We clean marinas and enclosed harbours under contract, and fit each machine to one client's basin. We need a free-swimming robot in the form of a basking shark that collects litter through its open mouth.

1. We expect to take 40 a year. This is a premium product: reliability comes before price.
2. It works in sheltered salt, brackish or fresh water without a tidal stream, with traces of fuel, from the surface down to 10 m. The electrics must be IP68.
3. It must make at least 0.3 m/s under water and 0.25 m/s at the surface, for one hour on a charge. Our chargers serve 14.8 V packs. Average draw is 70 W at most.
4. It must take in litter from 5 mm to 100 mm across, and hold 12 litres or 2 kg drained, which weighs up to 0.2 kg in water. The catch must stay in when the robot slows or stops.
5. It must steer, change depth, and brake before a pontoon.
6. Without power it must surface by itself, empty or full.
7. For transport it may be 1.35 m long, 0.45 m wide and 0.45 m high, and weigh 9.5 kg dry, so that one person can carry it.
8. A person beside it must be able to stop it with one simple action. A leak or a cut supply lead must stop it too. No drive may run while it is launched, emptied or lifted.
9. At the surface it takes commands and reports its position by radio.
10. It carries our metal-adsorbing cartridge, 44 mm across and 54 mm long, wetted by the surrounding water.
11. The catch comes out without tools. Worn parts are changed with hand tools.
12. The maker is a small underwater-equipment workshop. This quantity cannot carry injection moulds, and one fitter assembles each robot.

---

**What an hour in the harbour asks**

The shell has to surround a throat that passes 100 mm litter, and comes out at 317 mm across, or 0.079 m² of frontal area. With a drag coefficient of 1, 0.3 m/s needs 0.5 × 1025 × 0.079 × 0.3² = 3.6 N. One hour at 70 W needs 70 Wh. At 10 m the outside pressure is 0.1 MPa. Out of the water, the catch weighs 20 N.

**Thrust outside, litter inside**

The middle of the body belongs to the litter, so everything else goes in a ring around it.

| Choice | Alternative, at the brief's limits | Why it loses |
|---|---|---|
| Six 25 mm impellers in channels under the shell | Two outside propellers; 450 − 317 leaves 66 mm a side, so about 60 mm each | More disc area and less power, but open to mooring lines and hands |
| Flooded head with foam and four small dry pods | One sealed head; 0.1 MPa on its 292/175 mm ring-shaped end is 4.3 kN | One leak sinks it |
| Rear body swings as a rudder | Two thrusters off on one side: 2 × 0.93 N × 0.118 m = 0.22 N m | Costs a third of the thrust |
| Six flaps behind the funnel | One 118 mm door; in the 132 mm bore behind it, its sides stop it at 53° | Leaves about 54 mm under its tip, too little for 100 mm litter |

Stations are millimetres aft of the lip.

Each thruster should give 0.93 N at 4,600 rpm, an estimate. Six give 5.6 N, or 0.37 m/s. At the surface the top one lies in the waterline, so it and the bottom one rest; four give 3.7 N, or 0.30 m/s. Three turn each way, which cancels their torque.

**Letting water out and keeping litter in**

Three rings of slanted teeth line the throat, with 2 mm slits between the teeth. A funnel narrows the passage to 118 mm. Behind it, six sprung flaps form a cone that points aft. The inflow opens them, by 41° at most, which leaves about 115 mm between their tips; how far it holds them open against their springs is to be tested. Backflow presses them on the funnel. Shut, they leave a 3 mm hole at the centre. The 2 mm mesh bag holds about 15 litres.

**A neck that bends without closing**

The cage with the bag hangs in a gimbal at station 308. A ball of 84 mm radius on the throat runs inside a ring of 85 mm radius, so the passage stays closed through 20° of yaw and 15° of pitch each way.

Two servos push two rods: opposite strokes yaw, equal strokes pitch. Each servo gives 1.45 N m continuously, or 48 N on a 30 mm crank. At mid-travel, levers of 64 and 74 mm turn this into 6 N m in yaw and 7 N m in pitch. A full catch needs 0.2 × 9.81 × 0.33 = 0.65 N m in pitch; the rest moves water. A stalled servo pushes about 330 N at most, while a 4 mm rod with 146 mm between its balls buckles at 1,120 N, less for its thinner ends. At the pitch stop, two stalled servos push with about 220 N each, and the stop adds 440 × 76 / 89 = 376 N. Each 5 mm pitch pin then carries 408 N on 3.9 mm of bush, or 21 MPa, still to be tested.

The axes share the cranks' stroke, so full yaw leaves only about 3° of pitch.

**Six gills on one ring**

Opening the shell panels by 25° adds about 6 × 158 × 52 mm = 0.049 m² of frontal area as a brake. One sliding ring moves all six, which saves four servos, or 308 g. Two servos pull it with at least 2 × 1.45 / 0.007 = 414 N against at most 132 N from three springs. The servos can only pull; the springs shut the panels as the servos turn back.

**Floating level**

Closed-cell foam fills much of the flooded room, with more of it high up; batteries and a bronze trim weight lie low. The 0.85 kg weight travels 42 mm each way, giving 0.85 × 9.81 × 0.89 × 0.042 = 0.31 N m. The empty robot is tail-light, and the full one tail-heavy, by an estimated 0.4 N m. About 4° of tilt therefore remains, which the pitch axis corrects under way. The gear motor's 20 N moves the weight at any tilt, as it weighs 7.4 N in water.

**Dry pods, leads and the stop key**

Two pods hold one 14.8 V, 2.6 Ah pack each, 77 Wh together; two hold the boards. Each cap has two O-rings. The pods keep a vacuum inside, so at 10 m the tube's wall, 1.35 mm at the seats, sees up to 0.2 × 25 / 1.35 = 3.7 MPa.

Leads pass glands and run round the throat behind the pod plate; those to the thrusters and the trim motor go forward under the channels. None enters the bag. Only two aerial leads cross a joint, with slack at the gill hinges.

A magnetic key holds an enabling line live. Pulling it or a leak drops the line. A cut supply lead stops its own side; to stop the other too, each controller must disarm when the link cable falls silent, which is to be programmed and tested. The drives are armed by radio only once the robot is afloat, and are disarmed before lifting.

Motors, servos, packs, drivers, sensors, radio, glands and ball links are bought.

**Forty sets without injection moulds**

| Pieces | Material | Process and what it asks |
|---|---|---|
| Hull, gill frame, thruster bodies, impellers, rakers, flaps, tail | PA12 | Powder printed; 0.5 mm play between large pieces, fits reamed or milled |
| Intake, gill panels | Clear resin | Resin printed, reamed, polished |
| Frames | Aluminium 5052-H32, 4 mm | Laser cut, drilled in jigs |
| Stringers, spacers, posts, tubes, slide ring | Aluminium 6061-T6 | Turned from bar or tube, anodised |
| Pod caps | Acetal | Turned, ports tapped |
| Cranks, yokes; pushrods | Stainless 316 | Laser cut; turned |
| Cage ribs | PP, 6 mm | Laser cut, bent hot |
| Neck collar | Silicone | Pressed in a simple two-part mould |
| Floats | PET foam | Milled, turned or laser cut, sealed with epoxy |
| Trim weight | Phosphor bronze | Milled; painted to spare the zinc anodes |

**Building and emptying it**

The head is built nose down: gill frame, front frame, posts and stringers, gill servos, trim motor, slide ring, body servos and trim weight. Rakers, floats, flaps, rear frame and gimbal follow from behind. The pods lie in from the sides. Then come the intake, thrusters, hull and panels, and last the cage and the stop key.

To empty it, the user backs off a thumb screw, twists the cage by 18° and draws the bag out through the cage's mouth. One screw holds each thruster, but its lead ends inside a pod, so a change also means taking off the cage, panels and hull, then opening and vacuum-testing that pod. The two upper panels can't come right off yet: their aerial leads run unbroken to the radio with 5 mm of slack, and each needs a sealed plug by its hinge.

**Check against the brief**

| Target | Verdict |
|---|---|
| 40 a year, no injection moulds, one fitter | No injection moulds: met by the processes above; 40 a year hangs on the assembly time, to be tested |
| Premium cost | Not costed; reliability, which comes first, needs an endurance run of thrusters, neck and flaps |
| Sheltered water, 10 m, IP68 | To be tested; pods by vacuum and pressure. Fuel swells the EPDM throat and hoop seals, which must become nitrile sponge, and the silicone collar, which needs a soak test |
| 0.3 and 0.25 m/s | To be tested; 0.37 and 0.30 estimated |
| One hour, 14.8 V, 70 W | To be tested; 77 Wh new leaves 10% for ageing |
| Litter 5 to 100 mm | Openings met: largest gap 3 mm, passage about 115 mm with the flaps fully open; intake to be tested |
| 12 litres, 2 kg | Volume met, 15 litres; carrying to be tested |
| Catch stays in | To be tested |
| Steer, dive, brake | To be tested |
| Surfaces unpowered | To be tested; 150 g spare when full at sea, 70 g in fresh water with the anodes off, but missed there with them on |
| Transport size | Met: 1,211 × 388 × 339 mm |
| 9.5 kg | 8.5 kg estimated; to be weighed |
| Stop and arming | To be tested; key pull about 25 N |
| Radio | To be tested; aerials only 10 to 40 mm above the sea, and down to an estimated 4 mm when full in fresh water |
| Cartridge | Width and wetting met: 44 mm in a 44.4 mm seat in the slotted tail; length open, as 54 mm between magnet and stops leaves no play, so the stops must move aft |
| Emptying, hand tools | Emptying needs no tools, but drawing out a full bag is to be tested; hand tools missed in part, as an opened pod needs a vacuum pump; a hand-operated one with a gauge must be added to each delivery, and the two upper panels need their aerial plugs |

The trade-offs: buoyancy is thin, and someone must remove the anodes for fresh water. With them on, a full robot has 70 − 2 × 79 × 0.86 = −66 g to spare there and sinks, as it does in brackish water below about 1,008 kg/m³; the floats must grow to cover this. Open gills widen the robot to about 0.48 m. The neck gap stays open; its soft collar folds away from a finger, but safety there rests on disarming. Before release it needs a guard that keeps fingers out at every angle of the neck and still lets the cage come off without tools; whether one fits at full yaw, where the ribs come within 16 mm of the hard hull, and how much it loads the body servos are to be tested. There is no carrying handle. One must be added before release, near the point of balance and anchored in the rear frame, as the gill panels swing over the front one, and it must unscrew to let the hull slide off; how level the robot hangs from it, its strength with a full, wet bag and its share of the thin buoyancy have to be worked out. The model still lacks the neck guard, the carrying handle, the aerial plugs, the nitrile seals, the larger floats and the play for the cartridge.

design.py (build123d, millimetres) builds the pieces and their assembly, and ends with product, the parts list, where each made piece names the folder of its shop programs. Its other words: bodies: what moves as one, the first standing still; joins: how the copies of a body hold; joints: a tree, each at 0 in the pose drawn; stops: copies that meet at the end of a range; loops: pins that close a linkage; couples: gears, screws, belts and cables; springs: their two ends; cables: drawn only; order: each copy with the way it comes from, and how far; show: about six seconds of the product at work; along: threaded on before the wire is fixed; carries: the load of its use; yearly: how many are made in a year; spec: the ratings, loads, sizes and flows of such a product; drives: what moves each axis; tools: tool points with their payload; balances: it walks, flies, swims or balances. Part 1 of 4:

FILE: design.py
"""MIMUI, a basking-shark marine debris collector.

X runs aft from the lip. Pieces that stand round the body are drawn at the top, with Z as their radius and Y across;
an angle turns them about X, from the top toward -Y. "Channels" are the six thruster lines, "lobes" lie between them.
"""
import functools
import math

from build123d import *


# ---------------------------------------------------------------- layout
CHANNELS = tuple(range(0, 360, 60))
LOBES = tuple(a + 30 for a in CHANNELS)
RIB_ANGLES = (21, 90, 159, 201, 270, 339)
PRINT_GAP, PRINT_PLAY, LEAD_IN = 0.3, 0.5, 0.4  # the play lies between two large sintered pieces, each of which may be 0.25 off
SEAT_4, SEAT_5, SEAT_8 = 5.5, 7, 10  # seats of the plain bushes of bore 4, 5 and 8
M3_CLEAR, M4_CLEAR, M5_CLEAR, M6_CLEAR, M3_SINK, M4_SINK = 3.4, 4.5, 5.5, 6.6, 6.8, 9
PILOT, SMALL_PILOT = 2.3, 1.7  # for forming screws of 2.9 and 2.2

# ---------------------------------------------------------------- shell: intake and gill panels
SKIN = [(3, 108.5), (22, 118.5), (46, 130.5), (70, 141), (95, 149.5), (125, 156), (155, 158.5), (186, 158)]
SHELL_WALL, SHELL_END = 3.8, SKIN[-1][0]
LIP = [SKIN[0], (-2.5, 104), (-4, 99.5), (-2, 95), (3, 93.3)]
MOUTH_END, MOUTH_END_R, MOUTH_WALL = 54, 89, 2.8
SEAM_X, SEAM_R, SEAM_GAP, PANEL_GAP = 71, 141.4, 1.2, 0.6  # seams of the panels
FIN_R, FIN_ROOT_T, FIN_TIP_T = 194, 8, 5.2
FIN = [(20, 115), (47, 156), (76, FIN_R), (183, FIN_R), (186, 150)]
AXIS_HEIGHT = round(FIN_R * math.cos(math.radians(LOBES[0])) + FIN_TIP_T / 4, 1)  # ashore it rests on two fins, and leans back on its tail
HINGE_X, HINGE_R, HINGE_PIN, HINGE_PIN_L, HINGE_HEAD, HINGE_THREAD = 56, 126, 4, 30, 6, 5  # shoulder screws 4 x 30, M3
KNUCKLE_W, KNUCKLE_R, CHEEK_GAP = 12.5, 7.5, 14.5
LEVER_X, LEVER_R, LEVER_TIP = 53, 102, 10.8
GILL_RANGE = 25
AERIAL_X, AERIAL_L, AERIAL_R, AERIAL_W, AERIAL_T = 90, 85, 173, 18, 0.3  # a clear film on each of the two upper fins, which stand out of the water
COAX_D, COAX_WAY_D, COAX_Y, COAX_WAY = 1.1, 2.5, 4, ((83, 149), (66, 127))  # its lead passes the panel's arm, and comes out by the hinge

# ---------------------------------------------------------------- thrusters
DUCT_R, DUCT_D, HOOP_D, HOOP_BORE, HOOP_DEPTH = 136, 29, 28.4, 25.2, 5
SPINDLE_TIP, SPINDLE_D, MOTOR_X, MOTOR_L, SHAFT_D, SHAFT_FLAT = 55, 14.4, 75, 17, 3, 1
MOTOR_BASE_D, MOTOR_BASE_L, BELL_GAP, STACK_D, STACK_L = 12, 4, 0.5, 11, 8  # the outrunner's blue bell is the spindle's rear end
IMPELLER_X, IMPELLER_L, IMPELLER_D, BLADE_ROWS, BLADES, BLADE_ANGLE = 93, 28, 25, 5, 5, 30
IMPELLER_BORE, IMPELLER_FLAT, IMPELLER_RELIEF_D, IMPELLER_LAND, MOTOR_SEAT_D = SHAFT_D + 0.03, SHAFT_FLAT + 0.03, 3.6, 6, MOTOR_BASE_D + 0.1  # sized after sintering
SPINNER_D, SPINNER_L, SHAFT_STUB, SET_SCREW_D, SET_SCREW_Z = 8, 17, 6, 2.5, 3
PYLON_X, PYLON_W, PYLON_FOOT, PYLON_PAD, PYLON_PAD_W, PYLON_CABLE_X, PYLON_CABLE_Y = 65, 6.4, 120.5, 116, 11, 77.3, 4.7
PYLON_SCREW_X, PYLON_SCREW_R = 69.5, 141.8  # one sunk screw from outside frees a thruster
CABLE_R, TRIM_CABLE_Y, LINER_D, LINER_BORE = 112.5, 12, 9.1, 7.5  # the leads run aft under the channels, through liners in the front frame

# ---------------------------------------------------------------- frames and hull
TROUGH_X, TROUGH_WALL, FLANGE_X, FRAME_X, FRAME_T = 75, 3.5, 98, 101, 4
BAY_X = FRAME_X + FRAME_T
THROAT_BORE_R, THROAT_R, RAKER_X, RAKER_L, RAKERS, RAKER_BORE_R = 83, 87.5, 138, 28, 3, 83.5
LATTICE_X, LATTICE_BORE_R, LATTICE_R, PANE_X, PANE_L, PANE_W, PANE_PITCH, THROAT_GROOVE_X = 66, 84.5, 86.8, 72, 21, 16, 13, 110
MESH_BORE_R, MESH_R, MESH_SLITS, MESH_SLIT_W, MESH_KEY_W, MESH_KEY_L = 87, 88.6, 120, 2, 5, 2
TEETH, TOOTH_TIP_R, TOOTH_SLANT, KEY_W, KEY_L = 40, 75.5, 22, 8, 2.5
FLAP_X, FLAP_END, FUNNEL_R, FUNNEL_WALL, FUNNEL_RIBS = RAKER_X + RAKERS * RAKER_L, 247, 59, 3.5, 18  # the ribbed funnel behind the rakers, a cone of 45 degrees
FLAP_APEX = FLAP_X + RAKER_BORE_R + FUNNEL_WALL  # of the funnel's back, on which the flaps seat
FLAP_T, FLAP_GAP, FLAP_ROOT_R, FLAP_TIP_R, FLAP_RANGE = 2, 0.6, 65, 1.5, 41
FLAP_PIN_D, FLAP_PIN_L, FLAP_PIN_LIFT, FLAP_LUG_R, FLAP_LUG_Y, FLAP_COIL_D, FLAP_COIL_L, FLAP_WIRE, FLAP_LEG = 3, 24, 3.6, 3.1, (3, 8), 3.9, 2.4, 0.3, 10
THROAT_SEAL_R, THROAT_SEAL_T = 80, 6  # a sponge ring, squeezed 33%, takes up the scatter of the five sintered lengths of the throat
REAR_X, REAR_T, REAR_R = 251, 4, 113.7
HULL_R, HULL_WALL, HULL_END, HULL_BEVEL = 146, 3.5, 280, 2
COLLAR_END, COLLAR_R, COLLAR_BORE_R, COLLAR_SEAT_R, COLLAR_BEAD = 326, 117, 114.3, 116.3, 0.6
COLLAR_STRETCH = 1.2  # the collar's seat, drawn at its free size, is moulded 1% under the hull's and stretched on behind the bead
HULL_SHOULDER = [(190, HULL_R), (212, 144), (228, 138.3)]
HULL_CREASE = [(262, 121.3), (268, 119.2), (276, 118.4)]
COLLAR_X = HULL_CREASE[1][0]  # the soft collar's seam lies in the crease
WINDOW_X, WINDOW_END, WINDOW_W = 135, 240, 22
AIR_HOLE_X, AIR_HOLE_R, AIR_HOLE_D, AIR_SLIT_L, AIR_SLIT_W = 111, 138.7, 5, 18, 2  # air leaves the flooded rooms at their tops
SCREEN_R, SCREEN_T, SCREEN_W, SCREEN_L, RAIL_R = 116.5, 3, 25, 138, 114.3
HULL_PEG, HULL_PEG_D, HULL_PEG_HOLE = (14.5, 122.5), 3.9, 5  # across and radius, beside each channel
HULL_SCREWS, HULL_SCREW_X, HULL_SCREW_R, HULL_BOSS_R = (60, 120, 240, 300), 259.5, 120.6, 113.6  # sunk in the channels' floors
BRIDGE_W, BRIDGE_R, BRIDGE_T, BRIDGE_LEG = 38, 111, 2, 2.5  # each boss stands on a bridge that gives 0.5 in or out at about 55 N
# The two zinc anodes are the ballast for salt water too: in fresh water they are taken off
ANODE_ANGLES, ANODE_R, ANODE_L, ANODE_W, ANODE_T, ANODE_SCREW_Y = (156, 204), 105, 45, 13, 20, 14
STRINGER_ANGLES, STRINGER_R, ROD_D = (17, 103, 163, 197, 257, 343), 94, 8
POST_R, POST_X, POST_SOCKET, INTAKE_SCREW_X = 101, 23, 4, 17
FLOAT_X, FLOAT_FRONT, FLOAT_BACK = 74, (116, 132), (102, 143.5)
LIP_FLOAT_X, LIP_FLOAT_T, LIP_SEAT_R, LIP_FLOAT_R, LIP_FLOAT_SIDE, FIN_WAY_W, FIN_WAY_R = 23, 20, 94.4, 114, 7.5, 9, 99.5  # in the hollow of the intake
# The floats in the hull are glued to the pod plate on the bench and slide in with it; they end 2 or more short of both frames
FOAM_R, AFT_FOAM_R, FOAM_CORNER = 141.8, 133.5, 6.2
FRONT_FOAM_L, REAR_FOAM_L, SERVO_FOAM_L, AFT_FOAM_T, POD_FOAM_T, POD_FLOATS = 58, 40, 49, 20, 25, 3
KEY_ANGLE, KEY_X, KEY_D, KEY_SEAT_R = 263, 198, 21.4, 144.5  # the stop key lies 17 beside the reed, where its field runs along it
KEY_DEPTH, KEY_MAGNET_D, KEY_MAGNET_T, KEY_RING_D, KEY_RING_CORD, KEY_RING_Z = 6.4, 16, 6, 18, 2, -2.4
KEY_TAB_L, KEY_TAB_T, KEY_TAB_H, KEY_EYE_D, KEY_GROOVE_D = 18, 3, 12, 4, KEY_RING_D + 0.1  # the O-ring is stretched on, and grips the key
KEY_LEAD_ANGLE, KEY_LEAD_L, KEY_LAND, KEY_EDGE_R = 20, 1.4, 0.6, 0.3  # the O-ring's lead-ins, to ISO 3601-2
KEY_RECESS_D, KEY_BOSS_D, KEY_BOSS_DEPTH = 23.8, 26, 3.8  # a boss inside the hull keeps the inner lead-in whole all round

# ---------------------------------------------------------------- gill drive
RING_X, RING_L, RING_R, GROOVE_X, GROOVE_W, GROOVE_R = 45, 16.5, 108.5, 2.5, 11, 95.5
RING_BORE_R, GUIDE_X, GUIDE_L, GUIDE_D, GUIDE_SEAT, GUIDE_BORE, GUIDE_BUSH_L = 93, 28, 59, 13, 12, 9, 8
GUIDED, GILL_SERVOS = (0, 120, 240), (60, 240)
SPRING_D, SPRING_WIRE, SPRING_COILS, SPRING_FREE = 16.6, 1.5, 9, 57  # 29 N each when shut, 44 N when open
SPRING_X = RING_X + RING_L
SERVO_X, SERVO_L, SERVO_W, SERVO_NOSE, SERVO_UP, SERVO_DOWN = 146, 40.4, 20, 10.1, 10, 26.7
EAR_HOLES = [(x, y) for x in (-34.85, 14.65) for y in (-5, 5)]  # standard servo, 49.5 x 10, with brass eyelets for M3
EAR_T, HORN_TOP, HORN_R = 2.5, 16.6, 7  # 25-tooth disc horn, M3 on 14
FOOT_SCREWS = [(y, -16) for y in (-5.5, 5.5)]
# A body servo's foot reaches under its pushrod. Places are radial and along the servo's shaft, from the middle of its ears' seat.
BODY_FOOT, BODY_FOOT_T, BODY_WALL = [(-29.5, -21), (-29.5, 27), (-10.3, 27), (-10.3, 0), (9, 0), (9, -37), (-4, -37)], 7, 5
BODY_FOOT_SCREWS = [(-23, -14), (-23, 21), (2.5, -32)]
GILL_SERVO_Y, GILL_SERVO_R, GILL_CRANK_ANGLE = 4, 100.7, 48
YOKE_Y, YOKE_R, YOKE_T, YOKE_W, YOKE_FOOT, YOKE_HOLE_Z, YOKE_HOLE_Y = 24, 100, 3, 13, 14.5, 10, 3.25
YOKE_PIN_D, YOKE_PIN_BORE, YOKE_PIN_L = 4, 3.1, 4.5
YOKE_PIN_X = SERVO_X - HORN_R * math.sin(math.radians(GILL_CRANK_ANGLE))
YOKE_PIN_R = GILL_SERVO_R + HORN_R * math.cos(math.radians(GILL_CRANK_ANGLE))
RING_STROKE = 2 * (SERVO_X - YOKE_PIN_X)

# ---------------------------------------------------------------- dry pods and trim
CONTROL_PODS, BATTERY_PODS = (90, 270), (150, 210)
PODS = CONTROL_PODS + BATTERY_PODS
POD_R, POD_L, POD_D, POD_BORE, POD_SEAT, POD_SEAT_L = 114, 100, 50, 47, 47.3, 11
CAP_FLANGE, CAP_PLUG, CAP_PLUG_D, CAP_RECESS_D, CAP_RECESS = 2, 10, 47.2, 39, 4
SEAL_D, SEAL_CORD, SEAL_W, SEAL_Z = 44, 2, 2.65, (1.5, 5.6)  # O-ring 44 x 2, squeezed 17%
# With the hull off, a pod lifts out sideways: a tongue on its front cap and a pilot on its rear cap lie in open slots.
TONGUE_D, TONGUE_L, TONGUE_W, PILOT_D, PILOT_L, POD_PLAY = 30, 2, 6, 41.8, 4, 0.2
TUBE_L, POD_END = POD_L - POD_PLAY - 2 * CAP_FLANGE, BAY_X + POD_L - POD_PLAY
PORT_R = 15
CONTROL_PORTS = [(0, 0)] + [(PORT_R * math.sin(math.radians(45 * k)), PORT_R * math.cos(math.radians(45 * k))) for k in range(8)]
BATTERY_PORT, CHARGE_PORT, CHARGE_D, CHARGE_PITCH, CHARGE_L, CHARGE_WAY_D = (0, -4), (0, 13), 10, 1.5, 30, 15
PORT_L, GLAND_AF, GLAND_H, GLAND_THREAD = 12, 8, 12, 8  # miniature cable glands M6 x 1; a slotted box spanner of 12 passes between them
LEAD_D, POWER_D, LEAD_WAY_D = 2.6, 3.4, 8
VENT_D, VENT_Z, VENT_L = 9, 3.2, 8
PACK_L, PAD_D, PAD_BORE, PAD_T = 70, 46, 31, 8  # a foam ring, squeezed 27%, holds the pack and leaves room for its plugs
PROBE_R, PROBE_L, PROBE_W, PROBE_T = 16, 7, 5, 4  # a leak probe lies in a gap of the ring, at the lowest line of the pod
PLATE_X, PLATE_T, PLATE_R = BAY_X + POD_L, 4, 139
TRAY_SCREWS, TRAY_WALL, TRAY_L = [(-9, 6), (9, 6)], 2.5, 75
BOARD_L, BOARD_W, BOARD_T, BOARD_X, BOARD_Z = 68, 40, 1.6, 41, -4
BOARD_HOLES = [(x, y) for x in (-30.5, 30.5) for y in (-16.5, 16.5)]
SIGNAL_ROW = 15.2
PLUGS = {"battery": (24, -2), "driver power": (-0.5, -2), "gill servo": (19.5, -13.9), "body servo": (8, -13.9),
         **{name: (x, SIGNAL_ROW) for name, x in (("trim", 21), ("sensor", 11), ("link", 1.5), ("depth", -7.5), ("driver signals", -16), ("pack leak", -23))}}
DRIVER_X, DRIVER_Z, DRIVER_L, DRIVER_T = 44, -12, 29, 1.6
DRIVER_HOLES = [(x, y) for x in (-10, 10) for y in (-10, 10)]  # 20 x 20 stack pattern
TRIM_ANGLE, TRIM_Y, TRIM_R, TRIM_RANGE, WEIGHT_L, WEIGHT_H, WEIGHT_NUT = 180, 12.5, 99, 42, 53, 20, 12
WEIGHT_STEPS, WEIGHT_CORNER = [(22, 138.3), (38, 132.2), (WEIGHT_L, 124)], 6.2  # length and radius of its wings, which step in under the hull's shoulder
WEIGHT_NOTCH_W, WEIGHT_POD_D, WEIGHT_ROD_D = 37.6, 53.6, 14  # its room for the hull's channel, the pods and the stringers
STOP_L, WEIGHT_FLANGE = 2, 1
WEIGHT_X = BAY_X + STOP_L + WEIGHT_FLANGE + TRIM_RANGE + WEIGHT_L / 2
REAR_STOP_L = round(REAR_X - WEIGHT_X - WEIGHT_L / 2 - TRIM_RANGE - WEIGHT_FLANGE)  # two leads cross behind the weight
TRIM_MOTOR_D, TRIM_MOTOR_L, TRIM_MOTOR_SCREW = 16, 27, 5.5
SENSOR_ANGLE, SENSOR_X, SENSOR_R, SENSOR_D, SENSOR_NOSE, SENSOR_H, SENSOR_LEAD_R = 111, 122, 87.2, 8, 4, 15, 100  # it looks across the throat
RADIO_Z, RADIO_L, RADIO_W, RADIO_LEAD = 93.5, 38, 16, (4.5, 106.5)  # under the top channel

# ---------------------------------------------------------------- gimbal and its drive
PIVOT_X, YAW_RANGE, PITCH_RANGE = 308, 20, 15
PIN_SEAT, PIN_D, PIN_L, PIN_HEAD_D, PIN_HEAD_T = 5, 4.97, 10, 7, 1
BALL_R, BALL_BORE_R, BALL_WALL, BALL_NECK_R, BALL_FLANGE_T, BALL_FLANGE_R = 84, 66, 2.5, 78, 3, 99
BALL_X, BALL_END = 265, PIVOT_X + 33
STOP_X, STOP_R, STOP_W, PITCH_STOP, PITCH_STOP_W = 276.5, 90, 8, PITCH_RANGE + 1, 20
GIMBAL_R, GIMBAL_BORE_R, GIMBAL_T, GIMBAL_TOP, GIMBAL_TOP_IN, GIMBAL_SIDE, GIMBAL_SIDE_IN = 113, 107.5, 12, 107.3, 102.3, 111.5, 106
GIMBAL_FLAT, GIMBAL_FLAT_IN = 13.5, 17  # half widths of the flats at the upright pivots; the ribs pass beside them
ARM_R, ARM_T, ARM_W, ARM_L, ARM_FOOT, ARM_FOOT_R, ARM_SCREWS = 108.5, 4, 22, 60, 6, 99.5, [(-5.5, 104), (5.5, 104)]
PITCH_BORE_R, PITCH_R, PITCH_W, PITCH_SPIGOT_R, PITCH_SPIGOT_END, PITCH_BOSS = 85, 96, 16, 89.5, 336, 104.8
BODY_SERVOS, BODY_SERVO_Y, BODY_SERVO_R, CRANK_L, CRANK_T, LINK_BALL_D, LINK_BALL_H = (30, 330), 6, 126, 30, 3, 7, 9
ROD_Y = HORN_TOP + CRANK_T + LINK_BALL_H / 2 - BODY_SERVO_Y
LUG_X, LUG_R = PIVOT_X - 16, math.hypot(ROD_Y, BODY_SERVO_R - CRANK_L)
LUG_ANGLE = BODY_SERVOS[0] + math.degrees(math.atan2(ROD_Y, BODY_SERVO_R - CRANK_L))
LUG_T, LUG_W, LUG_SCREWS = 3, 9, (12.5, 19)
LUG_SEAT_R = LUG_R - LINK_BALL_H / 2 - LUG_T
LINK_L, LINK_THREAD, PUSHROD_D, PUSHROD_END_D, PUSHROD_END_L, PUSHROD_THREAD, PUSHROD_EDGE = 17, 8, 4, 3, 11.5, 10.5, 0.3
PUSHROD_L = LUG_X - SERVO_X - 2 * (LINK_L - LINK_THREAD)
BAYONET, BAYONET_TURN, BAYONET_X, BAYONET_W = (72, 189, 320), 18, 327, 5  # uneven, so that the cage goes on one way only
BAYONET_LUG, BAYONET_PLAY, BAYONET_RAMP, BAYONET_RAMP_L, TIP_RELIEF = 8, 0.8, 1.4, 7, 0.8
LOCK_ANGLE, LOCK_X, LOCK_HOLE = 235, 332.5, 4.2

# ---------------------------------------------------------------- cage, bag and tail
CUFF_X, CUFF_END, CUFF_LIP_R = 316.3, 343, 87.6
HOOP_SEAL_T, HOOP_SEAL_GAP = 3, 2.1  # a sponge ring, squeezed 30%, keeps the hoop on its lip and the bayonet on its lugs
BAG_HOOP_X, BAG_HOOP_T, BAG_HOOP_END, BAG_HOOP_R, BAG_HOOP_KEY, HOOP_STITCHES = PITCH_SPIGOT_END + HOOP_SEAL_GAP, 2.4, 352, 86.6, 6, 36
RIB_T, RIB_W, RIB_END_W, RIB_FRONT_SCREWS, RIB_REAR_SCREWS = 6, 20, 11, (322, 334), (8.5, 17)  # thick enough that the cage buckles at 35 N m or more
RIB_PATH = [(CUFF_X, 97), (365, 97), (440, 95.3), (570, 108.5), (722, 92.5), (854, 99.5), (966, 43.5)]
RIB_RADII = (900, 640, 730, 850, 200)
BAG_T, BAG_RING_X, BAG_RING_L, BAG_RING_D, BAG_LIP, BAG_LIP_BORE, STITCH_D, STITCHES = 0.6, 932, 9, 88, 5, 81, 1.6, 18
BAG = [(BAG_HOOP_END, BAG_HOOP_R), (380, 91.4), (440, 92.3), (500, 96), (570, 99.7), (640, 96.2), (722, 90.7), (790, 91.4), (830, 90.8), (865, 84.5), (900, 68), (918, 53.5), (BAG_RING_X - BAG_LIP / 2, BAG_RING_D / 2)]
ROSETTE_THREAD, ROSETTE_PITCH, ROSETTE_D, ROSETTE_RIM, ROSETTE_BORE, ROSETTE_FLOOR, ROSETTE_RELIEF = 80, 1.5, 89, 2, 72, 3, 2.5
ROSETTE_SLOTS, ROSETTE_SLOT_W, ROSETTE_SLOT_R, PEG_D = 10, 2, (7, 34), 6
CONE = [(944, 55.5), (966, 45.6), (985, 38), (1010, 30), (1041, 22.6)]
CONE_WALL, CONE_FLOOR_X, CONE_SLOT_X, CONE_SLOT_PITCH, CONE_SLOTS, CONE_SLOT_W = 3, 1030, 971, 8.8, 7, 2.5
LID_X, LID_T, LID_R, LID_SCREW_R, MAGNET_D, MAGNET_T, ADSORBER_D, ADSORBER_L = 958, 3, 39.7, 32.5, 20, 5, 44, 54
LID_HOLES, LID_HOLE_D, LID_HOLE_R = 10, 6.4, 15.5
TAIL_FLOAT_BORE_R, TAIL_FLOAT_BACK_R, TAIL_FLOAT_R, TAIL_FLOAT_T, TAIL_FLOAT_LAND, TAIL_FLOAT_HOLE = 19, 38.5, 44, 14, 3, 7
TAIL_SLOT_X, TAIL_SLOT_END, TAIL_SLOT_W, ROOT_SLOT_W = 982, 1085, 3, 6.4
TAIL_X, TAIL_BALL_R, TAIL_RANGE, FLEXURE_D, FLEXURE_L = 1045, 20.4, 10, 20, 20
SPIKE = [(1051, 19.5), (1090, 14), (1145, 7.5), (1200, 1.5)]  # blunt at its tip
TAIL_FIN_R, TAIL_ROOT_T, TAIL_TIP_T = 67, 4, 1.8
TAIL_FIN = [(1048, 16), (1048, 31), (1088, TAIL_FIN_R), (1207, TAIL_FIN_R), (1207, 30), (1138, 5)]

CUT, KEEP = Mode.SUBTRACT, Mode.INTERSECT
ON_FLOOR = (Align.CENTER, Align.CENTER, Align.MIN)


# ================================================================ sketches and tools
def outline(points, plane=Plane.XY):
    """A closed sketch through points; an inner list is a smooth curve."""
    runs = [p if isinstance(p, list) else [p] for p in points]
    with BuildSketch(plane) as sketch:
        with BuildLine():
            for run, following in zip(runs, runs[1:] + runs[:1]):
                if len(run) > 1:
                    Spline(*run)
                if run[-1] != following[0]:
                    Line(run[-1], following[0])
        make_face()
    return sketch.sketch


def turned(points):
    """A body about X from (station, radius) points."""
    with BuildPart() as body:
        revolve(outline(points), Axis.X)
    return body.part


def lathe(points):
    """The half section of a round piece about Z, from (radius, height) points."""
    return outline(points, Plane.XZ)


def tube(x0, x1, inner, outer):
    return turned([(x0, inner), (x1, inner), (x1, outer), (x0, outer)])


def bar(d, start, end):
    way = Vector(end) - Vector(start)
    return Solid.make_cylinder(d / 2, way.length, Plane(start, z_dir=way))


def seat_hole(d, start, end, both=False):
    """A bore with a lead-in at its start, or at both ends."""
    way = Vector(end) - Vector(start)
    far = [(d / 2, way.length - LEAD_IN), (d / 2 + LEAD_IN, way.length)] if both else [(d / 2, way.length)]
    with BuildPart() as tool:
        revolve(lathe([(0, 0), (d / 2 + LEAD_IN, 0), (d / 2, LEAD_IN), *far, (0, way.length)]), Axis.Z)
    return Plane(start, z_dir=way).location * tool.part


def countersink(place, depth, clear=M3_CLEAR, sink=M3_SINK):
    """For a countersunk screw whose head lies flush at place."""
    with BuildPart() as tool:
        revolve(lathe([(0, 1), (sink / 2, 1), (sink / 2, 0), (clear / 2, (clear - sink) / 2), (clear / 2, -depth), (0, -depth)]), Axis.Z)
    return place * tool.part


def block(x0, x1, y0, y1, z0, z1):
    return Solid.make_box(x1 - x0, y1 - y0, z1 - z0, Plane((x0, y0, z0)))


def around(angles):
    """Places round the body's axis."""
    return Locations(*[Rot(a, 0, 0) for a in angles])


def spots(angles, *points):
    """Places on a cross plate, from (across, radius) at each angle."""
    return [Rot(0, 0, a) * Pos(*p) for a in angles for p in points]


def inset(curve, wall):
    return [(x, r - wall) for x, r in curve]


@functools.cache
def skin(wall=0.0):
    """The head's outer form, or the room so far inside it."""
    return turned([(SKIN[0][0], 0), inset(SKIN, wall), (SHELL_END, 0)])


def ahead_of_seam(gap=0.0):
    """The panels lap over the intake on a cone of 45 degrees."""
    return turned([(-10, 0), (SEAM_X + gap + 12, 0), (SEAM_X + gap + 12, SEAM_R - 12), (SEAM_X + gap - 30, SEAM_R + 30), (-10, SEAM_R + 30)])


def channel(x0, x1, wall=0.0):
    """The U of a thruster channel."""
    half = DUCT_D / 2 + wall
    with BuildPart() as way:
        with BuildSketch(Plane.YZ.offset(x0)):
            with Locations((0, DUCT_R + 15)):
                SlotCenterToCenter(30, 2 * half, rotation=90)
        extrude(amount=x1 - x0)
    return way.part


def stack_keys(x, gap=0.0, stagger=True, length=KEY_L):
    """Three keys centre and clock each ring of the throat on the one before."""
    return [Rot(a + stagger * 180 / TEETH, 0, 0) * block(x - 1, x + length + gap, -KEY_W / 2 - gap, KEY_W / 2 + gap, RAKER_BORE_R + 0.5 - 10 * gap, THROAT_R - 0.5 + 10 * gap) for a in GUIDED]


def gill_feet():
    return spots(GILL_SERVOS, *[(GILL_SERVO_Y + z, GILL_SERVO_R + y) for y, z in FOOT_SCREWS])


def body_feet():
    return [p for a, s in zip(BODY_SERVOS, (1, -1)) for p in spots([a], *[(s * (BODY_SERVO_Y - z), BODY_SERVO_R + y) for y, z in BODY_FOOT_SCREWS])]


def pod_ways(angles, d):
    """Round seats for the pods, open to the outside."""
    with BuildSketch() as ways:
        with Locations(*spots(angles, (0, POD_R + 20))):
            SlotCenterToCenter(40, d, rotation=90)
    return ways.sketch


def cable_ways():
    return spots(CHANNELS, (0, CABLE_R)) + spots([TRIM_ANGLE], (TRIM_CABLE_Y, CABLE_R))


def yoke_ways():
    return spots(GILL_SERVOS, (YOKE_Y - YOKE_T / 2, YOKE_R + 2.75))


# ================================================================ shell
def make_intake():
    (x0, bore), wide, boss, nut_y = LIP[-1], HINGE_X - KNUCKLE_R - 1, POST_X + POST_SOCKET, -HINGE_PIN_L / 2
    with BuildPart() as intake:
        add(skin())
        add(ahead_of_seam(), mode=KEEP)
        add(skin(SHELL_WALL) - tube(-10, 9, 0, 170), mode=CUT)
        revolve(outline([(x0, bore), (MOUTH_END, MOUTH_END_R), (MOUTH_END, MOUTH_END_R + MOUTH_WALL), (x0, bore + MOUTH_WALL)]), Axis.X)
        revolve(outline([(0, 0), (10, 0), (10, bore - 2), (x0, bore), (0, bore)]), Axis.X, mode=CUT)
        revolve(outline([LIP]), Axis.X)
        add(tube(LIP_FLOAT_X - 3, LIP_FLOAT_X + LIP_FLOAT_T / 2, LIP_SEAT_R - 1.5, LIP_SEAT_R))  # seat of the lip floats
        for x, r in ((20, 91.9), (36, 90.5)):  # beads in the mouth
            revolve(outline([(x - 2.5, r + 1), (x - 1, r - 1.2), (x + 1, r - 1.2), (x + 2.5, r + 1)]), Axis.X)
        for x, r in ((12, 113.3), (44, 129.5)):  # grooves round the shoulder
            add(tube(x - 0.6, x + 0.6, r - 0.9, r + 3), mode=CUT)
        with BuildPart(mode=Mode.PRIVATE) as scoop:
            add(bar(12, (7, 0, POST_R), (boss, 0, POST_R)))  # screw boss; its end stops the slide ring's guides
            add(block(7, boss, -2, 2, POST_R, 122))
            add(bar(DUCT_D + 5, (20, 0, DUCT_R), (TROUGH_X - PRINT_GAP, 0, DUCT_R)))
            add(skin(1.5), mode=KEEP)
            add(ahead_of_seam(-0.5), mode=KEEP)
        cheeks = block(HINGE_X - 6, HINGE_X + 6, nut_y - 4, HINGE_PIN_L / 2, HINGE_R - 5.5, HINGE_R + 14) & skin(1.5)
        with around(CHANNELS):
            add(scoop.part)
        with around(LOBES):
            add(cheeks)
        with around(CHANNELS):  # paired ribs in the mouth
            for y in (-5, 5):
                add(extrude(outline([(5, 94), (12, 89), (50, 86.5), (53, 90.5)], Plane.XZ.offset(y)), 1.6, both=True, mode=Mode.PRIVATE))
        with around(LOBES):  # single ribs
            add(extrude(outline([(5, 94), (12, 90), (50, 87.3), (53, 90.5)], Plane.XZ), 1, both=True, mode=Mode.PRIVATE))
        with around(CHANNELS):
            add(bar(DUCT_D, (10, 0, DUCT_R), (90, 0, DUCT_R)), mode=CUT)
            add(channel(SPINDLE_TIP, 90), mode=CUT)  # the thruster lifts straight out
            add(block(PYLON_X - PRINT_PLAY, 90, -PYLON_PAD_W / 2 - PRINT_PLAY, PYLON_PAD_W / 2 + PRINT_PLAY, PYLON_PAD, DUCT_R), mode=CUT)
            add(bar(7.6, (-6, 0, POST_R), (INTAKE_SCREW_X, 0, POST_R)), mode=CUT)
            add(bar(M4_CLEAR, (0, 0, POST_R), (boss, 0, POST_R)), mode=CUT)
        for a in CHANNELS:  # three posts centre the intake; the three that guide the ring are left free
            with around([a]):
                add(seat_hole(ROD_D + (0.6 if a in GUIDED else 0.2), (boss, 0, POST_R), (POST_X, 0, POST_R)), mode=CUT)
        with around(LOBES):  # slots for the fins' noses and the knuckles
            add(extrude(outline([(19.5, -2.1), (wide, -4), (wide, -CHEEK_GAP / 2), (90, -CHEEK_GAP / 2), (90, CHEEK_GAP / 2), (wide, CHEEK_GAP / 2), (wide, 4), (19.5, 2.1)], Plane.XY.offset(130)), 22, both=True, mode=Mode.PRIVATE), mode=CUT)
            add(bar(HINGE_PIN, (HINGE_X, -20, HINGE_R), (HINGE_X, 20, HINGE_R)), mode=CUT)
            add(bar(HINGE_HEAD + 0.4, (HINGE_X, HINGE_PIN_L / 2, HINGE_R), (HINGE_X, 60, HINGE_R)), mode=CUT)
            add(block(HINGE_X - 3.3, HINGE_X + 7, nut_y - 2.6, nut_y, HINGE_R - 2.85, HINGE_R + 2.85), mode=CUT)  # pocket of the nut M3
    return intake.part


def fin_form(proud=0.0):
    """The foil that a head fin is cut from, or a skin so far outside it."""
    with BuildPart() as foil:
        with BuildSketch(Plane.XY.offset(112)):
            with Locations((102, 0)):
                Ellipse(90 + proud, FIN_ROOT_T / 2 + proud)
        with BuildSketch(Plane.XY.offset(196)):
            with Locations((128, 0)):
                Ellipse(60 + proud, FIN_TIP_T / 2 + proud)
        loft(ruled=True)
    return foil.part


def make_gill_panel():
    half = 30
    with BuildPart(mode=Mode.PRIVATE) as fin:
        add(fin_form())
        with BuildSketch(Plane.XZ) as side:
            add(outline([FIN[:3], *FIN[3:], (FIN[-1][0], FIN[0][1])]))
            top = side.vertices().group_by(Axis.Y)[-1].sort_by(Axis.X)
            fillet(top[0], 14)
            fillet(side.vertices().group_by(Axis.Y)[-1].sort_by(Axis.X)[-1], 4)
        extrude(amount=10, both=True, mode=KEEP)
        add(skin(2), mode=CUT)
    with BuildPart() as panel:
        revolve(outline([SKIN, inset(SKIN, SHELL_WALL)[::-1]]).rotate(Axis.X, 90 - half), Axis.X, 2 * half)
        add(ahead_of_seam(SEAM_GAP), mode=CUT)
        with around((-half, half)):
            add(block(0, 200, -PANEL_GAP / 2, PANEL_GAP / 2, 100, 170), mode=CUT)
            add(bar(DUCT_D, (20, 0, DUCT_R), (190, 0, DUCT_R)), mode=CUT)
            add(block(60, 102, -7, 7, DUCT_R, 170), mode=CUT)  # blunts the edge behind the oval
        add(fin.part)
        with BuildSketch(Plane.XZ):  # knuckle, its arm and the lever
            with Locations((HINGE_X, HINGE_R)):
                Circle(KNUCKLE_R)
            with Locations((LEVER_X, LEVER_R)):
                Circle(LEVER_TIP / 2)
            add(outline([(HINGE_X - 2, HINGE_R + 4), (HINGE_X + 3.5, HINGE_R - 3), (88, 144.3), (86, 145.3), (SEAM_X + 2, SEAM_R - 0.8)]))
            add(outline([(HINGE_X - 7, HINGE_R), (LEVER_X - 2.1, LEVER_R + 7.8), (LEVER_X - 5, LEVER_R), (LEVER_X + 5, LEVER_R), (LEVER_X + 5.1, LEVER_R + 6.8), (HINGE_X + 7, HINGE_R - 1)]))
        extrude(amount=KNUCKLE_W / 2, both=True)
        extrude(outline([(HINGE_X - 3, HINGE_R + 4), (HINGE_X - 3, 136), (SEAM_X + 2, 143), (SEAM_X + 2, 138)], Plane.XZ), 2.4, both=True)  # web between knuckle and fin
        add(block(SHELL_END - 12, SHELL_END - 2, -4, 4, HULL_R + 0.2, 156))  # a shut panel rests on the hull
        add(seat_hole(SEAT_4, (HINGE_X, -KNUCKLE_W / 2, HINGE_R), (HINGE_X, KNUCKLE_W / 2, HINGE_R), both=True), mode=CUT)
        add(bar(COAX_WAY_D, *[(x, COAX_Y, r) for x, r in COAX_WAY]), mode=CUT)
    return panel.part


def make_aerial():
    with BuildPart() as film:
        add(fin_form(AERIAL_T))
        add(block(AERIAL_X, AERIAL_X + AERIAL_L, 0, FIN_ROOT_T, AERIAL_R, AERIAL_R + AERIAL_W), mode=KEEP)
        add(fin_form(0.02), mode=CUT)
    return film.part


# ================================================================ thrusters
def make_thruster_body():
    base, end = MOTOR_X + MOTOR_BASE_L, MOTOR_X + MOTOR_L
    with BuildPart() as body:
        add(bar(HOOP_D, (20, 0, DUCT_R), (110, 0, DUCT_R)))
        add(bar(HOOP_BORE, (20, 0, DUCT_R), (110, 0, DUCT_R)), mode=CUT)
        add(skin(), mode=KEEP)
        add(skin(HOOP_DEPTH), mode=CUT)
        add(block(30, 97.5, -20, 20, 100, 170), mode=KEEP)  # blunt ends of the oval hoop
        add(bar(IMPELLER_D + 1, (base, 0, DUCT_R), (110, 0, DUCT_R)), mode=CUT)
        with Locations((0, 0, DUCT_R)):
            add(turned([(SPINDLE_TIP, 0), [(SPINDLE_TIP, 1), (60, 4.3), (66, 6.4), (73, SPINDLE_D / 2)], (base, SPINDLE_D / 2), (base, 0)]))
        with BuildSketch(Plane.XY.offset(DUCT_R + 0.5)):  # two arms carry the hoop
            add(outline([(58.5, -13.6), (66, -13.6), (72, -4), (72, 4), (66, 13.6), (58.5, 13.6), (62, 3), (62, -3)]))
        extrude(amount=-4)
        with BuildSketch(Plane.XY.offset(PYLON_FOOT)):
            with Locations(((PYLON_X + end) / 2, 0)):
                SlotOverall(end - PYLON_X - 0.4, PYLON_W)
        extrude(amount=DUCT_R - PYLON_FOOT - 3)
        add(bar(SPINDLE_D + 2 * BELL_GAP, (base, 0, DUCT_R), (end, 0, DUCT_R)), mode=CUT)
        add(seat_hole(MOTOR_SEAT_D, (base, 0, DUCT_R), (MOTOR_X, 0, DUCT_R)), mode=CUT)
        add(block(PYLON_CABLE_X - 1.5, base, PYLON_CABLE_Y - 1.5, PYLON_CABLE_Y + 1.5, PYLON_FOOT + 3, DUCT_R - 2), mode=CUT)  # open notch for the lead
        with around([LOBES[0]]):  # lets the next panel's hinge screw pass
            add(bar(HINGE_HEAD + 0.4, (HINGE_X, HINGE_PIN_L / 2, HINGE_R), (HINGE_X, 60, HINGE_R)), mode=CUT)
        add(countersink(Pos(PYLON_SCREW_X, 0, PYLON_SCREW_R), PYLON_SCREW_R - PYLON_PAD), mode=CUT)
        add(bar(M3_SINK, (PYLON_SCREW_X, 0, PYLON_SCREW_R), (PYLON_SCREW_X, 0, DUCT_R + SPINDLE_D / 2 + 1)), mode=CUT)
    return body.part


def impeller(hand):
    with BuildPart() as wheel:
        with BuildPart(mode=Mode.PRIVATE) as blade:
            with BuildSketch(Plane.YZ):
                SlotOverall(8, 0.9, rotation=hand * BLADE_ANGLE)
            extrude(amount=IMPELLER_D / 2 + 1)
            Cylinder(IMPELLER_D / 2, 10, mode=KEEP)
            Cylinder(3, 10, mode=CUT)
        revolve(lathe([(0, 0), (6.5, 0), (SPINNER_D / 2, IMPELLER_L), (0, IMPELLER_L)]), Axis.Z)
        for row in range(BLADE_ROWS):
            with Locations((0, 0, (row + 0.5) * IMPELLER_L / BLADE_ROWS)), PolarLocations(0, BLADES, start_angle=row * 180 / BLADES):
                add(blade.part)
        # It sits on two lands, both sized after sintering: the front one is reamed, the rear one is milled with the shaft's flat.
        add(seat_hole(IMPELLER_BORE, (0, 0, 0), (0, 0, IMPELLER_LAND)), mode=CUT)
        add(bar(IMPELLER_RELIEF_D, (0, 0, IMPELLER_LAND), (0, 0, IMPELLER_L - IMPELLER_LAND)), mode=CUT)
        with BuildSketch():
            Circle(IMPELLER_BORE / 2)
            with Locations((IMPELLER_FLAT, 0)):
                Rectangle(2, 4, align=(Align.MIN, Align.CENTER), mode=CUT)
        extrude(amount=IMPELLER_L, mode=CUT)
    return wheel.part


def make_right_impeller():
    return impeller(1)


def make_left_impeller():
    return impeller(-1)


SPINNER = [(SPINNER_D / 2, 0), (SPINNER_D / 2, SPINNER_L - 3), (SPINNER_D / 2 - 1.5, SPINNER_L)]
SPINNER_BORE, SPINNER_DRILL = SHAFT_D + 0.1, SHAFT_STUB + 1


def make_spinner():
    with BuildPart() as spinner:
        revolve(lathe([(SPINNER_BORE / 2, 0), *SPINNER, (0, SPINNER_L), (0, SPINNER_DRILL), (SPINNER_BORE / 2, SPINNER_DRILL)]), Axis.Z)
        add(bar(SET_SCREW_D, (0, 0, SET_SCREW_Z), (SPINNER_D, 0, SET_SCREW_Z)), mode=CUT)  # M2.5, onto the shaft's flat
    return spinner.part


def make_thruster_stator():
    stack, bore = MOTOR_BASE_L + 2, SHAFT_D / 2 + 0.03
    with BuildPart() as stator:
        revolve(lathe([(0, 0), (MOTOR_BASE_D / 2 - 0.4, 0), (MOTOR_BASE_D / 2, 0.4), (MOTOR_BASE_D / 2, MOTOR_BASE_L), (3, MOTOR_BASE_L), (3, stack), (STACK_D / 2, stack), (STACK_D / 2, stack + STACK_L),
                       (3, stack + STACK_L), (3, MOTOR_L - 2.1), (bore, MOTOR_L - 2.1), (bore, 2.5), (2.8, 2.5), (2.8, 1), (0, 1)]), Axis.Z)
    return stator.part


SHAFT_STEP = IMPELLER_X - MOTOR_X
SHAFT_END = SHAFT_STEP + IMPELLER_L + SHAFT_STUB


def make_thruster_rotor():
    with BuildPart() as rotor:
        revolve(lathe([(0, 1.2), (2.5, 1.2), (2.5, 2.4), (SHAFT_D / 2, 2.4), (SHAFT_D / 2, MOTOR_L - 2), (STACK_D / 2 + 0.2, MOTOR_L - 2), (STACK_D / 2 + 0.2, MOTOR_BASE_L + BELL_GAP),
                       (SPINDLE_D / 2, MOTOR_BASE_L + BELL_GAP), (SPINDLE_D / 2, MOTOR_L), (SHAFT_D / 2, MOTOR_L), (SHAFT_D / 2, SHAFT_END), (0, SHAFT_END)]), Axis.Z)
        add(block(SHAFT_FLAT, 2, -2, 2, SHAFT_STEP, SHAFT_END), mode=CUT)
    return rotor.part

# ================================================================ gill frame, frames and hull
def make_gill_frame():
    with BuildPart() as frame:
        with around(CHANNELS):
            add(channel(TROUGH_X, FLANGE_X + 1, TROUGH_WALL))
            add(block(PYLON_X, FLANGE_X + 1, -PYLON_PAD_W / 2, PYLON_PAD_W / 2, PYLON_PAD, PYLON_FOOT + 3))
        add(skin(SHELL_WALL + 1.5), mode=KEEP)
        add(tube(0, 200, HULL_R - 3, 170), mode=CUT)
        revolve(outline([(LATTICE_X, LATTICE_R), (FLANGE_X, LATTICE_R), (FLANGE_X, HULL_R - 1.5), (FRAME_X, HULL_R - 1), (FRAME_X, THROAT_R), (RAKER_X, THROAT_R), (RAKER_X, THROAT_BORE_R),
                         (FLANGE_X + 1, THROAT_BORE_R), (FLANGE_X - 1, LATTICE_BORE_R), (LATTICE_X + 2, LATTICE_BORE_R), (LATTICE_X, LATTICE_R - 1)]), Axis.X)
        add(tube(THROAT_GROOVE_X, THROAT_GROOVE_X + 1.2, 0, THROAT_BORE_R + 0.8), mode=CUT)
        add(stack_keys(RAKER_X, stagger=False))
        add(block(FLANGE_X - MESH_KEY_L, FLANGE_X + 1, -MESH_KEY_W / 2, MESH_KEY_W / 2, LATTICE_R - 1, MESH_R))  # clocks the mouth screen
        for angles, corner in (([a + k * PANE_PITCH for a in LOBES for k in (-1, 0, 1)], 3), (CHANNELS, PANE_W / 2 - 0.5)):  # the lattice: three panes a lobe, an oval at each channel
            with BuildSketch(Plane.XY.offset(LATTICE_BORE_R - 2), mode=Mode.PRIVATE) as pane:
                with Locations((PANE_X + PANE_L / 2, 0)):
                    RectangleRounded(PANE_L, PANE_W, corner)
            with around(angles):
                add(extrude(pane.sketch, 6, mode=Mode.PRIVATE), mode=CUT)
        with around([SENSOR_ANGLE]):  # hole and flat seat, for the turbidity sensor
            add(bar(SENSOR_D + 0.2, (SENSOR_X, 0, THROAT_BORE_R - 1), (SENSOR_X, 0, THROAT_R)), mode=CUT)
            add(bar(14, (SENSOR_X, 0, SENSOR_R), (SENSOR_X, 0, THROAT_R + 1)), mode=CUT)
        with around(CHANNELS):
            add(channel(PYLON_X - 1, FRAME_X + 1), mode=CUT)
            add(block(PYLON_X - 1, MOTOR_X + MOTOR_L, -PYLON_W / 2 - PRINT_PLAY / 2, PYLON_W / 2 + PRINT_PLAY / 2, PYLON_FOOT, DUCT_R), mode=CUT)  # seat of the pylon
            add(block(PYLON_CABLE_X - 1.7, PYLON_CABLE_X + 4, PYLON_CABLE_Y - 1.7, PYLON_CABLE_Y + 1.7, PYLON_PAD - 1, PYLON_FOOT + 4), mode=CUT)  # for the lead
            add(bar(4, (PYLON_SCREW_X, 0, PYLON_PAD - 1), (PYLON_SCREW_X, 0, DUCT_R)), mode=CUT)  # insert M3
        with BuildSketch(Plane.YZ.offset(FLANGE_X - 0.5)):
            for d, places in (
                (ROD_D + 0.6, spots(CHANNELS, (0, POST_R))),
                (M5_CLEAR, spots(STRINGER_ANGLES, (0, STRINGER_R))),
                (6.2, gill_feet() + body_feet()),  # room for screw heads and tips
                (LINER_BORE, cable_ways()),
                (TRIM_MOTOR_D + 0.4, spots([TRIM_ANGLE], (TRIM_Y, TRIM_R))),
            ):
                with Locations(*places):
                    Circle(d / 2)
            with Locations(*yoke_ways()):
                RectangleRounded(5, 20.5, 1)
        extrude(amount=FRAME_X - FLANGE_X + 0.5, mode=CUT)
        with BuildSketch(Plane.YZ.offset(FRAME_X)):  # liners guard the cables in the front frame
            with Locations(*cable_ways()):
                Circle(LINER_D / 2)
                Circle(LINER_BORE / 2, mode=CUT)
        extrude(amount=FRAME_T)
    return frame.part


def make_mouth_screen():
    front = MOUTH_END + PRINT_GAP
    with BuildPart() as screen:  # walls the gill drive off from the litter; the intake traps it on the lattice
        revolve(outline([(front, MOUTH_END_R), (front, MOUTH_END_R + MOUTH_WALL), (front + 2, MOUTH_END_R + MOUTH_WALL), (front + 7, MESH_R), (FLANGE_X, MESH_R), (FLANGE_X, MESH_BORE_R + LEAD_IN),
                         (FLANGE_X - LEAD_IN, MESH_BORE_R), (front + 6, MESH_BORE_R)]), Axis.X)
        with BuildSketch(Plane.YZ.offset(PANE_X)):  # slits as fine as the bag's mesh
            with PolarLocations(MESH_R - 1, MESH_SLITS):
                Rectangle(4, MESH_SLIT_W)
        extrude(amount=PANE_L, mode=CUT)
        add(block(FLANGE_X - MESH_KEY_L - PRINT_GAP, FLANGE_X, -MESH_KEY_W / 2 - PRINT_GAP, MESH_KEY_W / 2 + PRINT_GAP, LATTICE_R - 1, MESH_R + 1), mode=CUT)
    return screen.part


FLOAT_SIDE, FLOAT_RELIEF, FLOAT_LAND = DUCT_D / 2 + TROUGH_WALL + 0.4, (27, 111), 4


@functools.cache
def nose_float_plan():
    with BuildSketch() as plan:
        Circle(FLOAT_BACK[1])
        Circle(FLOAT_BACK[0], mode=CUT)
        with Locations(*spots((-30, 30), (0, 120))):
            Rectangle(2 * FLOAT_SIDE, 100, mode=CUT)
        with Locations(*spots((-30, 30), (0, FLOAT_RELIEF[1] - 40))):
            RectangleRounded(2 * FLOAT_RELIEF[0], 80, 5, mode=CUT)  # clears the yokes and the trim motor
    return min(plan.faces(), key=lambda f: (f.center() - Vector(0, 120)).length)


def make_nose_float():
    high = FLANGE_X - FLOAT_X
    with BuildPart() as nose:
        revolve(lathe([(FLOAT_BACK[0], 0), (FLOAT_BACK[1], 0), (FLOAT_BACK[1], FLOAT_LAND), (FLOAT_FRONT[1], high), (FLOAT_FRONT[0], high), (FLOAT_BACK[0], FLOAT_LAND)]), Axis.Z)
        extrude(nose_float_plan(), high, dir=(0, 0, 1), mode=KEEP)
    return nose.part


def make_lip_float():
    with BuildPart() as foam:  # between two posts, with a notch into which the fin's nose dips
        with BuildSketch(mode=Mode.PRIVATE) as section:
            Circle(LIP_FLOAT_R)
            Circle(LIP_SEAT_R + 0.1, mode=CUT)
            with Locations(*spots((-30, 30), (0, POST_R))):
                Rectangle(2 * LIP_FLOAT_SIDE, 40, mode=CUT)
            with Locations((0, FIN_WAY_R)):
                RectangleRounded(FIN_WAY_W, 40, 2, align=(Align.CENTER, Align.MIN), mode=CUT)
        extrude(nearest(section.faces(), 0, LIP_SEAT_R), LIP_FLOAT_T, dir=(0, 0, 1))
    return foam.part


@functools.cache
def front_frame_cut():
    """What the laser leaves of the front frame."""
    with BuildSketch() as windows:
        Circle(HULL_R - 4.5)
        Circle(THROAT_R + 12, mode=CUT)
        with Locations(*spots(CHANNELS, (0, 120))):
            Rectangle(DUCT_D + 15, 100, mode=CUT)
        with Locations(*spots(GILL_SERVOS, (YOKE_Y, 120))):
            Rectangle(10, 100, mode=CUT)
        with Locations(*beside_servos(24.5, 120)):  # the body servos' feet lie wholly on metal
            Rectangle(39, 100, mode=CUT)
        with Locations(*beside_servos(-8, 100)):
            Rectangle(30, 34, mode=CUT)
        with Locations(*spots(PODS, (0, POD_R - 9))):
            Rectangle(TONGUE_D, 36, mode=CUT)
        with Locations(*spots(STRINGER_ANGLES, (0, STRINGER_R))):
            Circle(8, mode=CUT)
    with BuildSketch() as plate:
        Circle(HULL_R)
        Circle(THROAT_R + PRINT_GAP, mode=CUT)
        add([f for f in windows.faces() if f.area > 300], mode=CUT)
        with Locations(*spots(CHANNELS, (0, DUCT_R + 15))):
            SlotCenterToCenter(30, DUCT_D, rotation=90, mode=CUT)
        with Locations(*spots(PODS, (0, POD_R + TONGUE_D / 2))):
            RectangleRounded(TONGUE_W + 0.4, 2 * TONGUE_D + 0.2, 0.5, mode=CUT)
        with Locations(*yoke_ways()):
            RectangleRounded(5, 20.5, 1, mode=CUT)
    return plate.sketch


POST_SCREWS = spots(CHANNELS, (0, POST_R))


def front_frame_holes():
    """Drilled in a jig: (diameter, thread, places)."""
    return [
        (M5_CLEAR, 0, spots(STRINGER_ANGLES, (0, STRINGER_R))),
        (HULL_PEG_HOLE, 0, spots(CHANNELS, HULL_PEG)),
        (LINER_D + 0.4, 0, cable_ways()),
        (3.1, 0, gill_feet()),
        (4, 4, body_feet()),
        (5, 0, spots([TRIM_ANGLE], (-TRIM_Y, TRIM_R))),
        (M6_CLEAR, 0, spots([TRIM_ANGLE], (TRIM_Y, TRIM_R))),
        (2.2, 0, spots([TRIM_ANGLE], (TRIM_Y, TRIM_R - TRIM_MOTOR_SCREW), (TRIM_Y, TRIM_R + TRIM_MOTOR_SCREW))),
    ]


def drilled_plate(sketch, thickness, holes):
    with BuildPart() as plate:
        extrude(sketch, thickness, dir=(0, 0, 1))
        for d, _, places in holes:
            with Locations(*places):
                Cylinder(d / 2, thickness, align=ON_FLOOR, mode=CUT)
    return plate.part


def make_front_frame():
    with BuildPart() as frame:
        add(drilled_plate(front_frame_cut(), FRAME_T, front_frame_holes()))
        add([countersink(p * Pos(0, 0, FRAME_T), FRAME_T + 1, M4_CLEAR, M4_SINK) for p in POST_SCREWS], mode=CUT)  # the cones locate the posts
    return frame.part


def beside_servos(across, radius):
    """A place by each body servo; across counts toward the top."""
    return [p for a, s in zip(BODY_SERVOS, (1, -1)) for p in spots([a], (s * across, radius))]


def rod_ways(radius):
    return beside_servos(-ROD_Y, radius)


@functools.cache
def rear_frame_cut():
    with BuildSketch() as plate:
        Circle(REAR_R)
        Circle(THROAT_R + 0.1, mode=CUT)
        with Locations(*rod_ways(96)):
            RectangleRounded(25, 24, 6, mode=CUT)
        for start, arc in ((54, 42), (110, 32), (218, 32), (264, 42)):
            with BuildLine(mode=Mode.PRIVATE) as line:
                CenterArc((0, 0), 101, 90 + start + 3, arc - 6)
            SlotArc(line.edge(), 12, mode=CUT)
    return plate.sketch


def rear_frame_holes():
    return [
        (M5_CLEAR, 0, spots(STRINGER_ANGLES, (0, STRINGER_R))),
        (4, 4, spots((0, 180), *ARM_SCREWS) + spots(ANODE_ANGLES, (-ANODE_SCREW_Y, ANODE_R), (ANODE_SCREW_Y, ANODE_R))),
        (5, 0, spots([TRIM_ANGLE], (-TRIM_Y, TRIM_R))),
        (SEAT_4, 0, spots([TRIM_ANGLE], (TRIM_Y, TRIM_R))),
    ]


def make_rear_frame():
    return drilled_plate(rear_frame_cut(), REAR_T, rear_frame_holes())


CHANNEL_W, LOBE_W = DUCT_D + 7.4, POD_D + 0.8


@functools.cache
def bay_section(radius, corner=0):
    """The room between throat and hull, past which the hull's channels slide; a milled float has round inside corners."""
    with BuildSketch() as room:
        Circle(radius)
        Circle(THROAT_R + 0.6, mode=CUT)
        with Locations(*spots(CHANNELS, (0, RAIL_R - 0.6))):
            Rectangle(CHANNEL_W, 50, align=(Align.CENTER, Align.MIN), mode=CUT)
        if corner:
            inside = corner / math.sqrt(2) - 0.2
            with Locations(*spots(CHANNELS, (0, CABLE_R - 2.5 + corner), *[(s * (CHANNEL_W / 2 - inside), RAIL_R - 0.6 + inside) for s in (-1, 1)])):
                Circle(corner, mode=CUT)  # the leads' way, and a relief at each of the channel's corners
    return room.sketch


def servo_leads(out=0):
    return beside_servos(BODY_SERVO_Y + SERVO_DOWN - 4, BODY_SERVO_R + out)


def nearest(faces, angle, radius):
    return min(faces, key=lambda f: f.distance_to(spots([angle], (0, radius))[0].position))


def weight_section(radius, gap=0.0):
    """The trim weight's section, drawn at the top: a bar under the channel, with a wing on each side of it; gap widens it toward the pods and stringers."""
    with BuildSketch() as section:
        Circle(radius)
        Circle(TRIM_R - WEIGHT_H / 2 - 10 * gap, mode=CUT)
        add(outline([(0, 0), (-80, 160), (80, 160)]), mode=KEEP)
        add(pod_ways([a - TRIM_ANGLE for a in BATTERY_PODS], WEIGHT_POD_D - 2 * gap), mode=CUT)
        with Locations(*spots([a - TRIM_ANGLE for a in STRINGER_ANGLES], (0, STRINGER_R - 5))):
            SlotCenterToCenter(10, WEIGHT_ROD_D - 2 * gap, rotation=90, mode=CUT)
        if not gap:
            with Locations((0, TRIM_R + WEIGHT_H / 2)):
                RectangleRounded(WEIGHT_NOTCH_W, 80, WEIGHT_CORNER, align=(Align.CENTER, Align.MIN), mode=CUT)
    return nearest(section.faces(), 0, TRIM_R)


def weight_way():
    return Rot(0, 0, TRIM_ANGLE) * weight_section(HULL_R, 0.8)


def make_pod_plate():
    with BuildPart() as plate:  # seats the pods and carries the floats
        with BuildSketch():
            add(bay_section(PLATE_R))
            add(pod_ways(PODS, PILOT_D + 0.4), mode=CUT)
            with Locations(*spots(PODS, (0, PLATE_R))):
                add(outline([(-20, -13), (20, -13), (28, 1), (-28, 1)]), mode=CUT)  # lead-in
            with Locations(*spots(STRINGER_ANGLES, (0, STRINGER_R))):
                Circle(SPIGOT_D / 2 + 0.1, mode=CUT)
            with Locations(*spots([a for a in CHANNELS if a != TRIM_ANGLE], (0, 106))):
                RectangleRounded(42, 21, 3, mode=CUT)
            add(weight_way(), mode=CUT)
            with Locations(*rod_ways(103.5)):
                RectangleRounded(17, 27, 4, mode=CUT)
            with Locations(*servo_leads()):
                Circle(LEAD_WAY_D / 2, mode=CUT)
        extrude(amount=PLATE_T)
    return plate.part


def pod_beds(angles):
    """What the foam leaves free for the pods; it ends bluntly under each."""
    with BuildSketch() as beds:
        add(pod_ways(angles, LOBE_W))
        with Locations(*spots(angles, (0, THROAT_R))):
            Rectangle(26, 20)
    return beds.sketch


def lead_slot(angle, side):
    """From a channel's corner down to the lead of a gill servo or the sensor."""
    with BuildSketch() as slot:
        with Locations(*spots([angle], (side * 15.5, 112))):
            SlotCenterToCenter(22, 2 * FOAM_CORNER, rotation=90)
    return slot.sketch


@functools.cache
def top_section():
    """The foam over the throat, from one control pod to the other."""
    with BuildSketch() as section:
        add(bay_section(FOAM_R, FOAM_CORNER))
        add(pod_beds(CONTROL_PODS), mode=CUT)
        with Locations(*spots(STRINGER_ANGLES[::5], (0, STRINGER_R - 6.8))):
            SlotCenterToCenter(10, 2 * FOAM_CORNER, rotation=90, mode=CUT)
    return nearest(section.faces(), 0, 100)


def make_servo_float():
    with BuildPart() as foam:  # rigid closed-cell PET foam of 70 kg/m3 and 750 kPa, which bears fuel; sealed with epoxy paint, as all the floats
        with BuildSketch(mode=Mode.PRIVATE) as section:
            add(top_section())
            with Locations(*beside_servos(6, BODY_SERVO_R + 4.2)):
                RectangleRounded(60, 40, FOAM_CORNER, mode=CUT)
            with Locations(*beside_servos(-ROD_Y - 10, POD_R)):  # the crank swings here
                Rectangle(40, 80, mode=CUT)
        extrude(nearest(section.faces(), 0, 100), SERVO_FOAM_L, dir=(0, 0, 1))
    return foam.part


def make_top_float():
    with BuildPart() as foam:
        with BuildSketch():
            add(top_section())
            with Locations(*rod_ways(96)):  # the crank's tip and the pushrod swing here
                RectangleRounded(19, 66, FOAM_CORNER, mode=CUT)
            with Locations(*servo_leads(14)):
                SlotCenterToCenter(20, 2 * FOAM_CORNER, rotation=90, mode=CUT)
            add(lead_slot(GILL_SERVOS[0], -1), mode=CUT)
            with Locations((0, RADIO_Z)):  # the radio's bed
                RectangleRounded(RADIO_W + 10, 40, FOAM_CORNER, align=(Align.CENTER, Align.MIN), mode=CUT)
        extrude(amount=REAR_FOAM_L)
    return foam.part
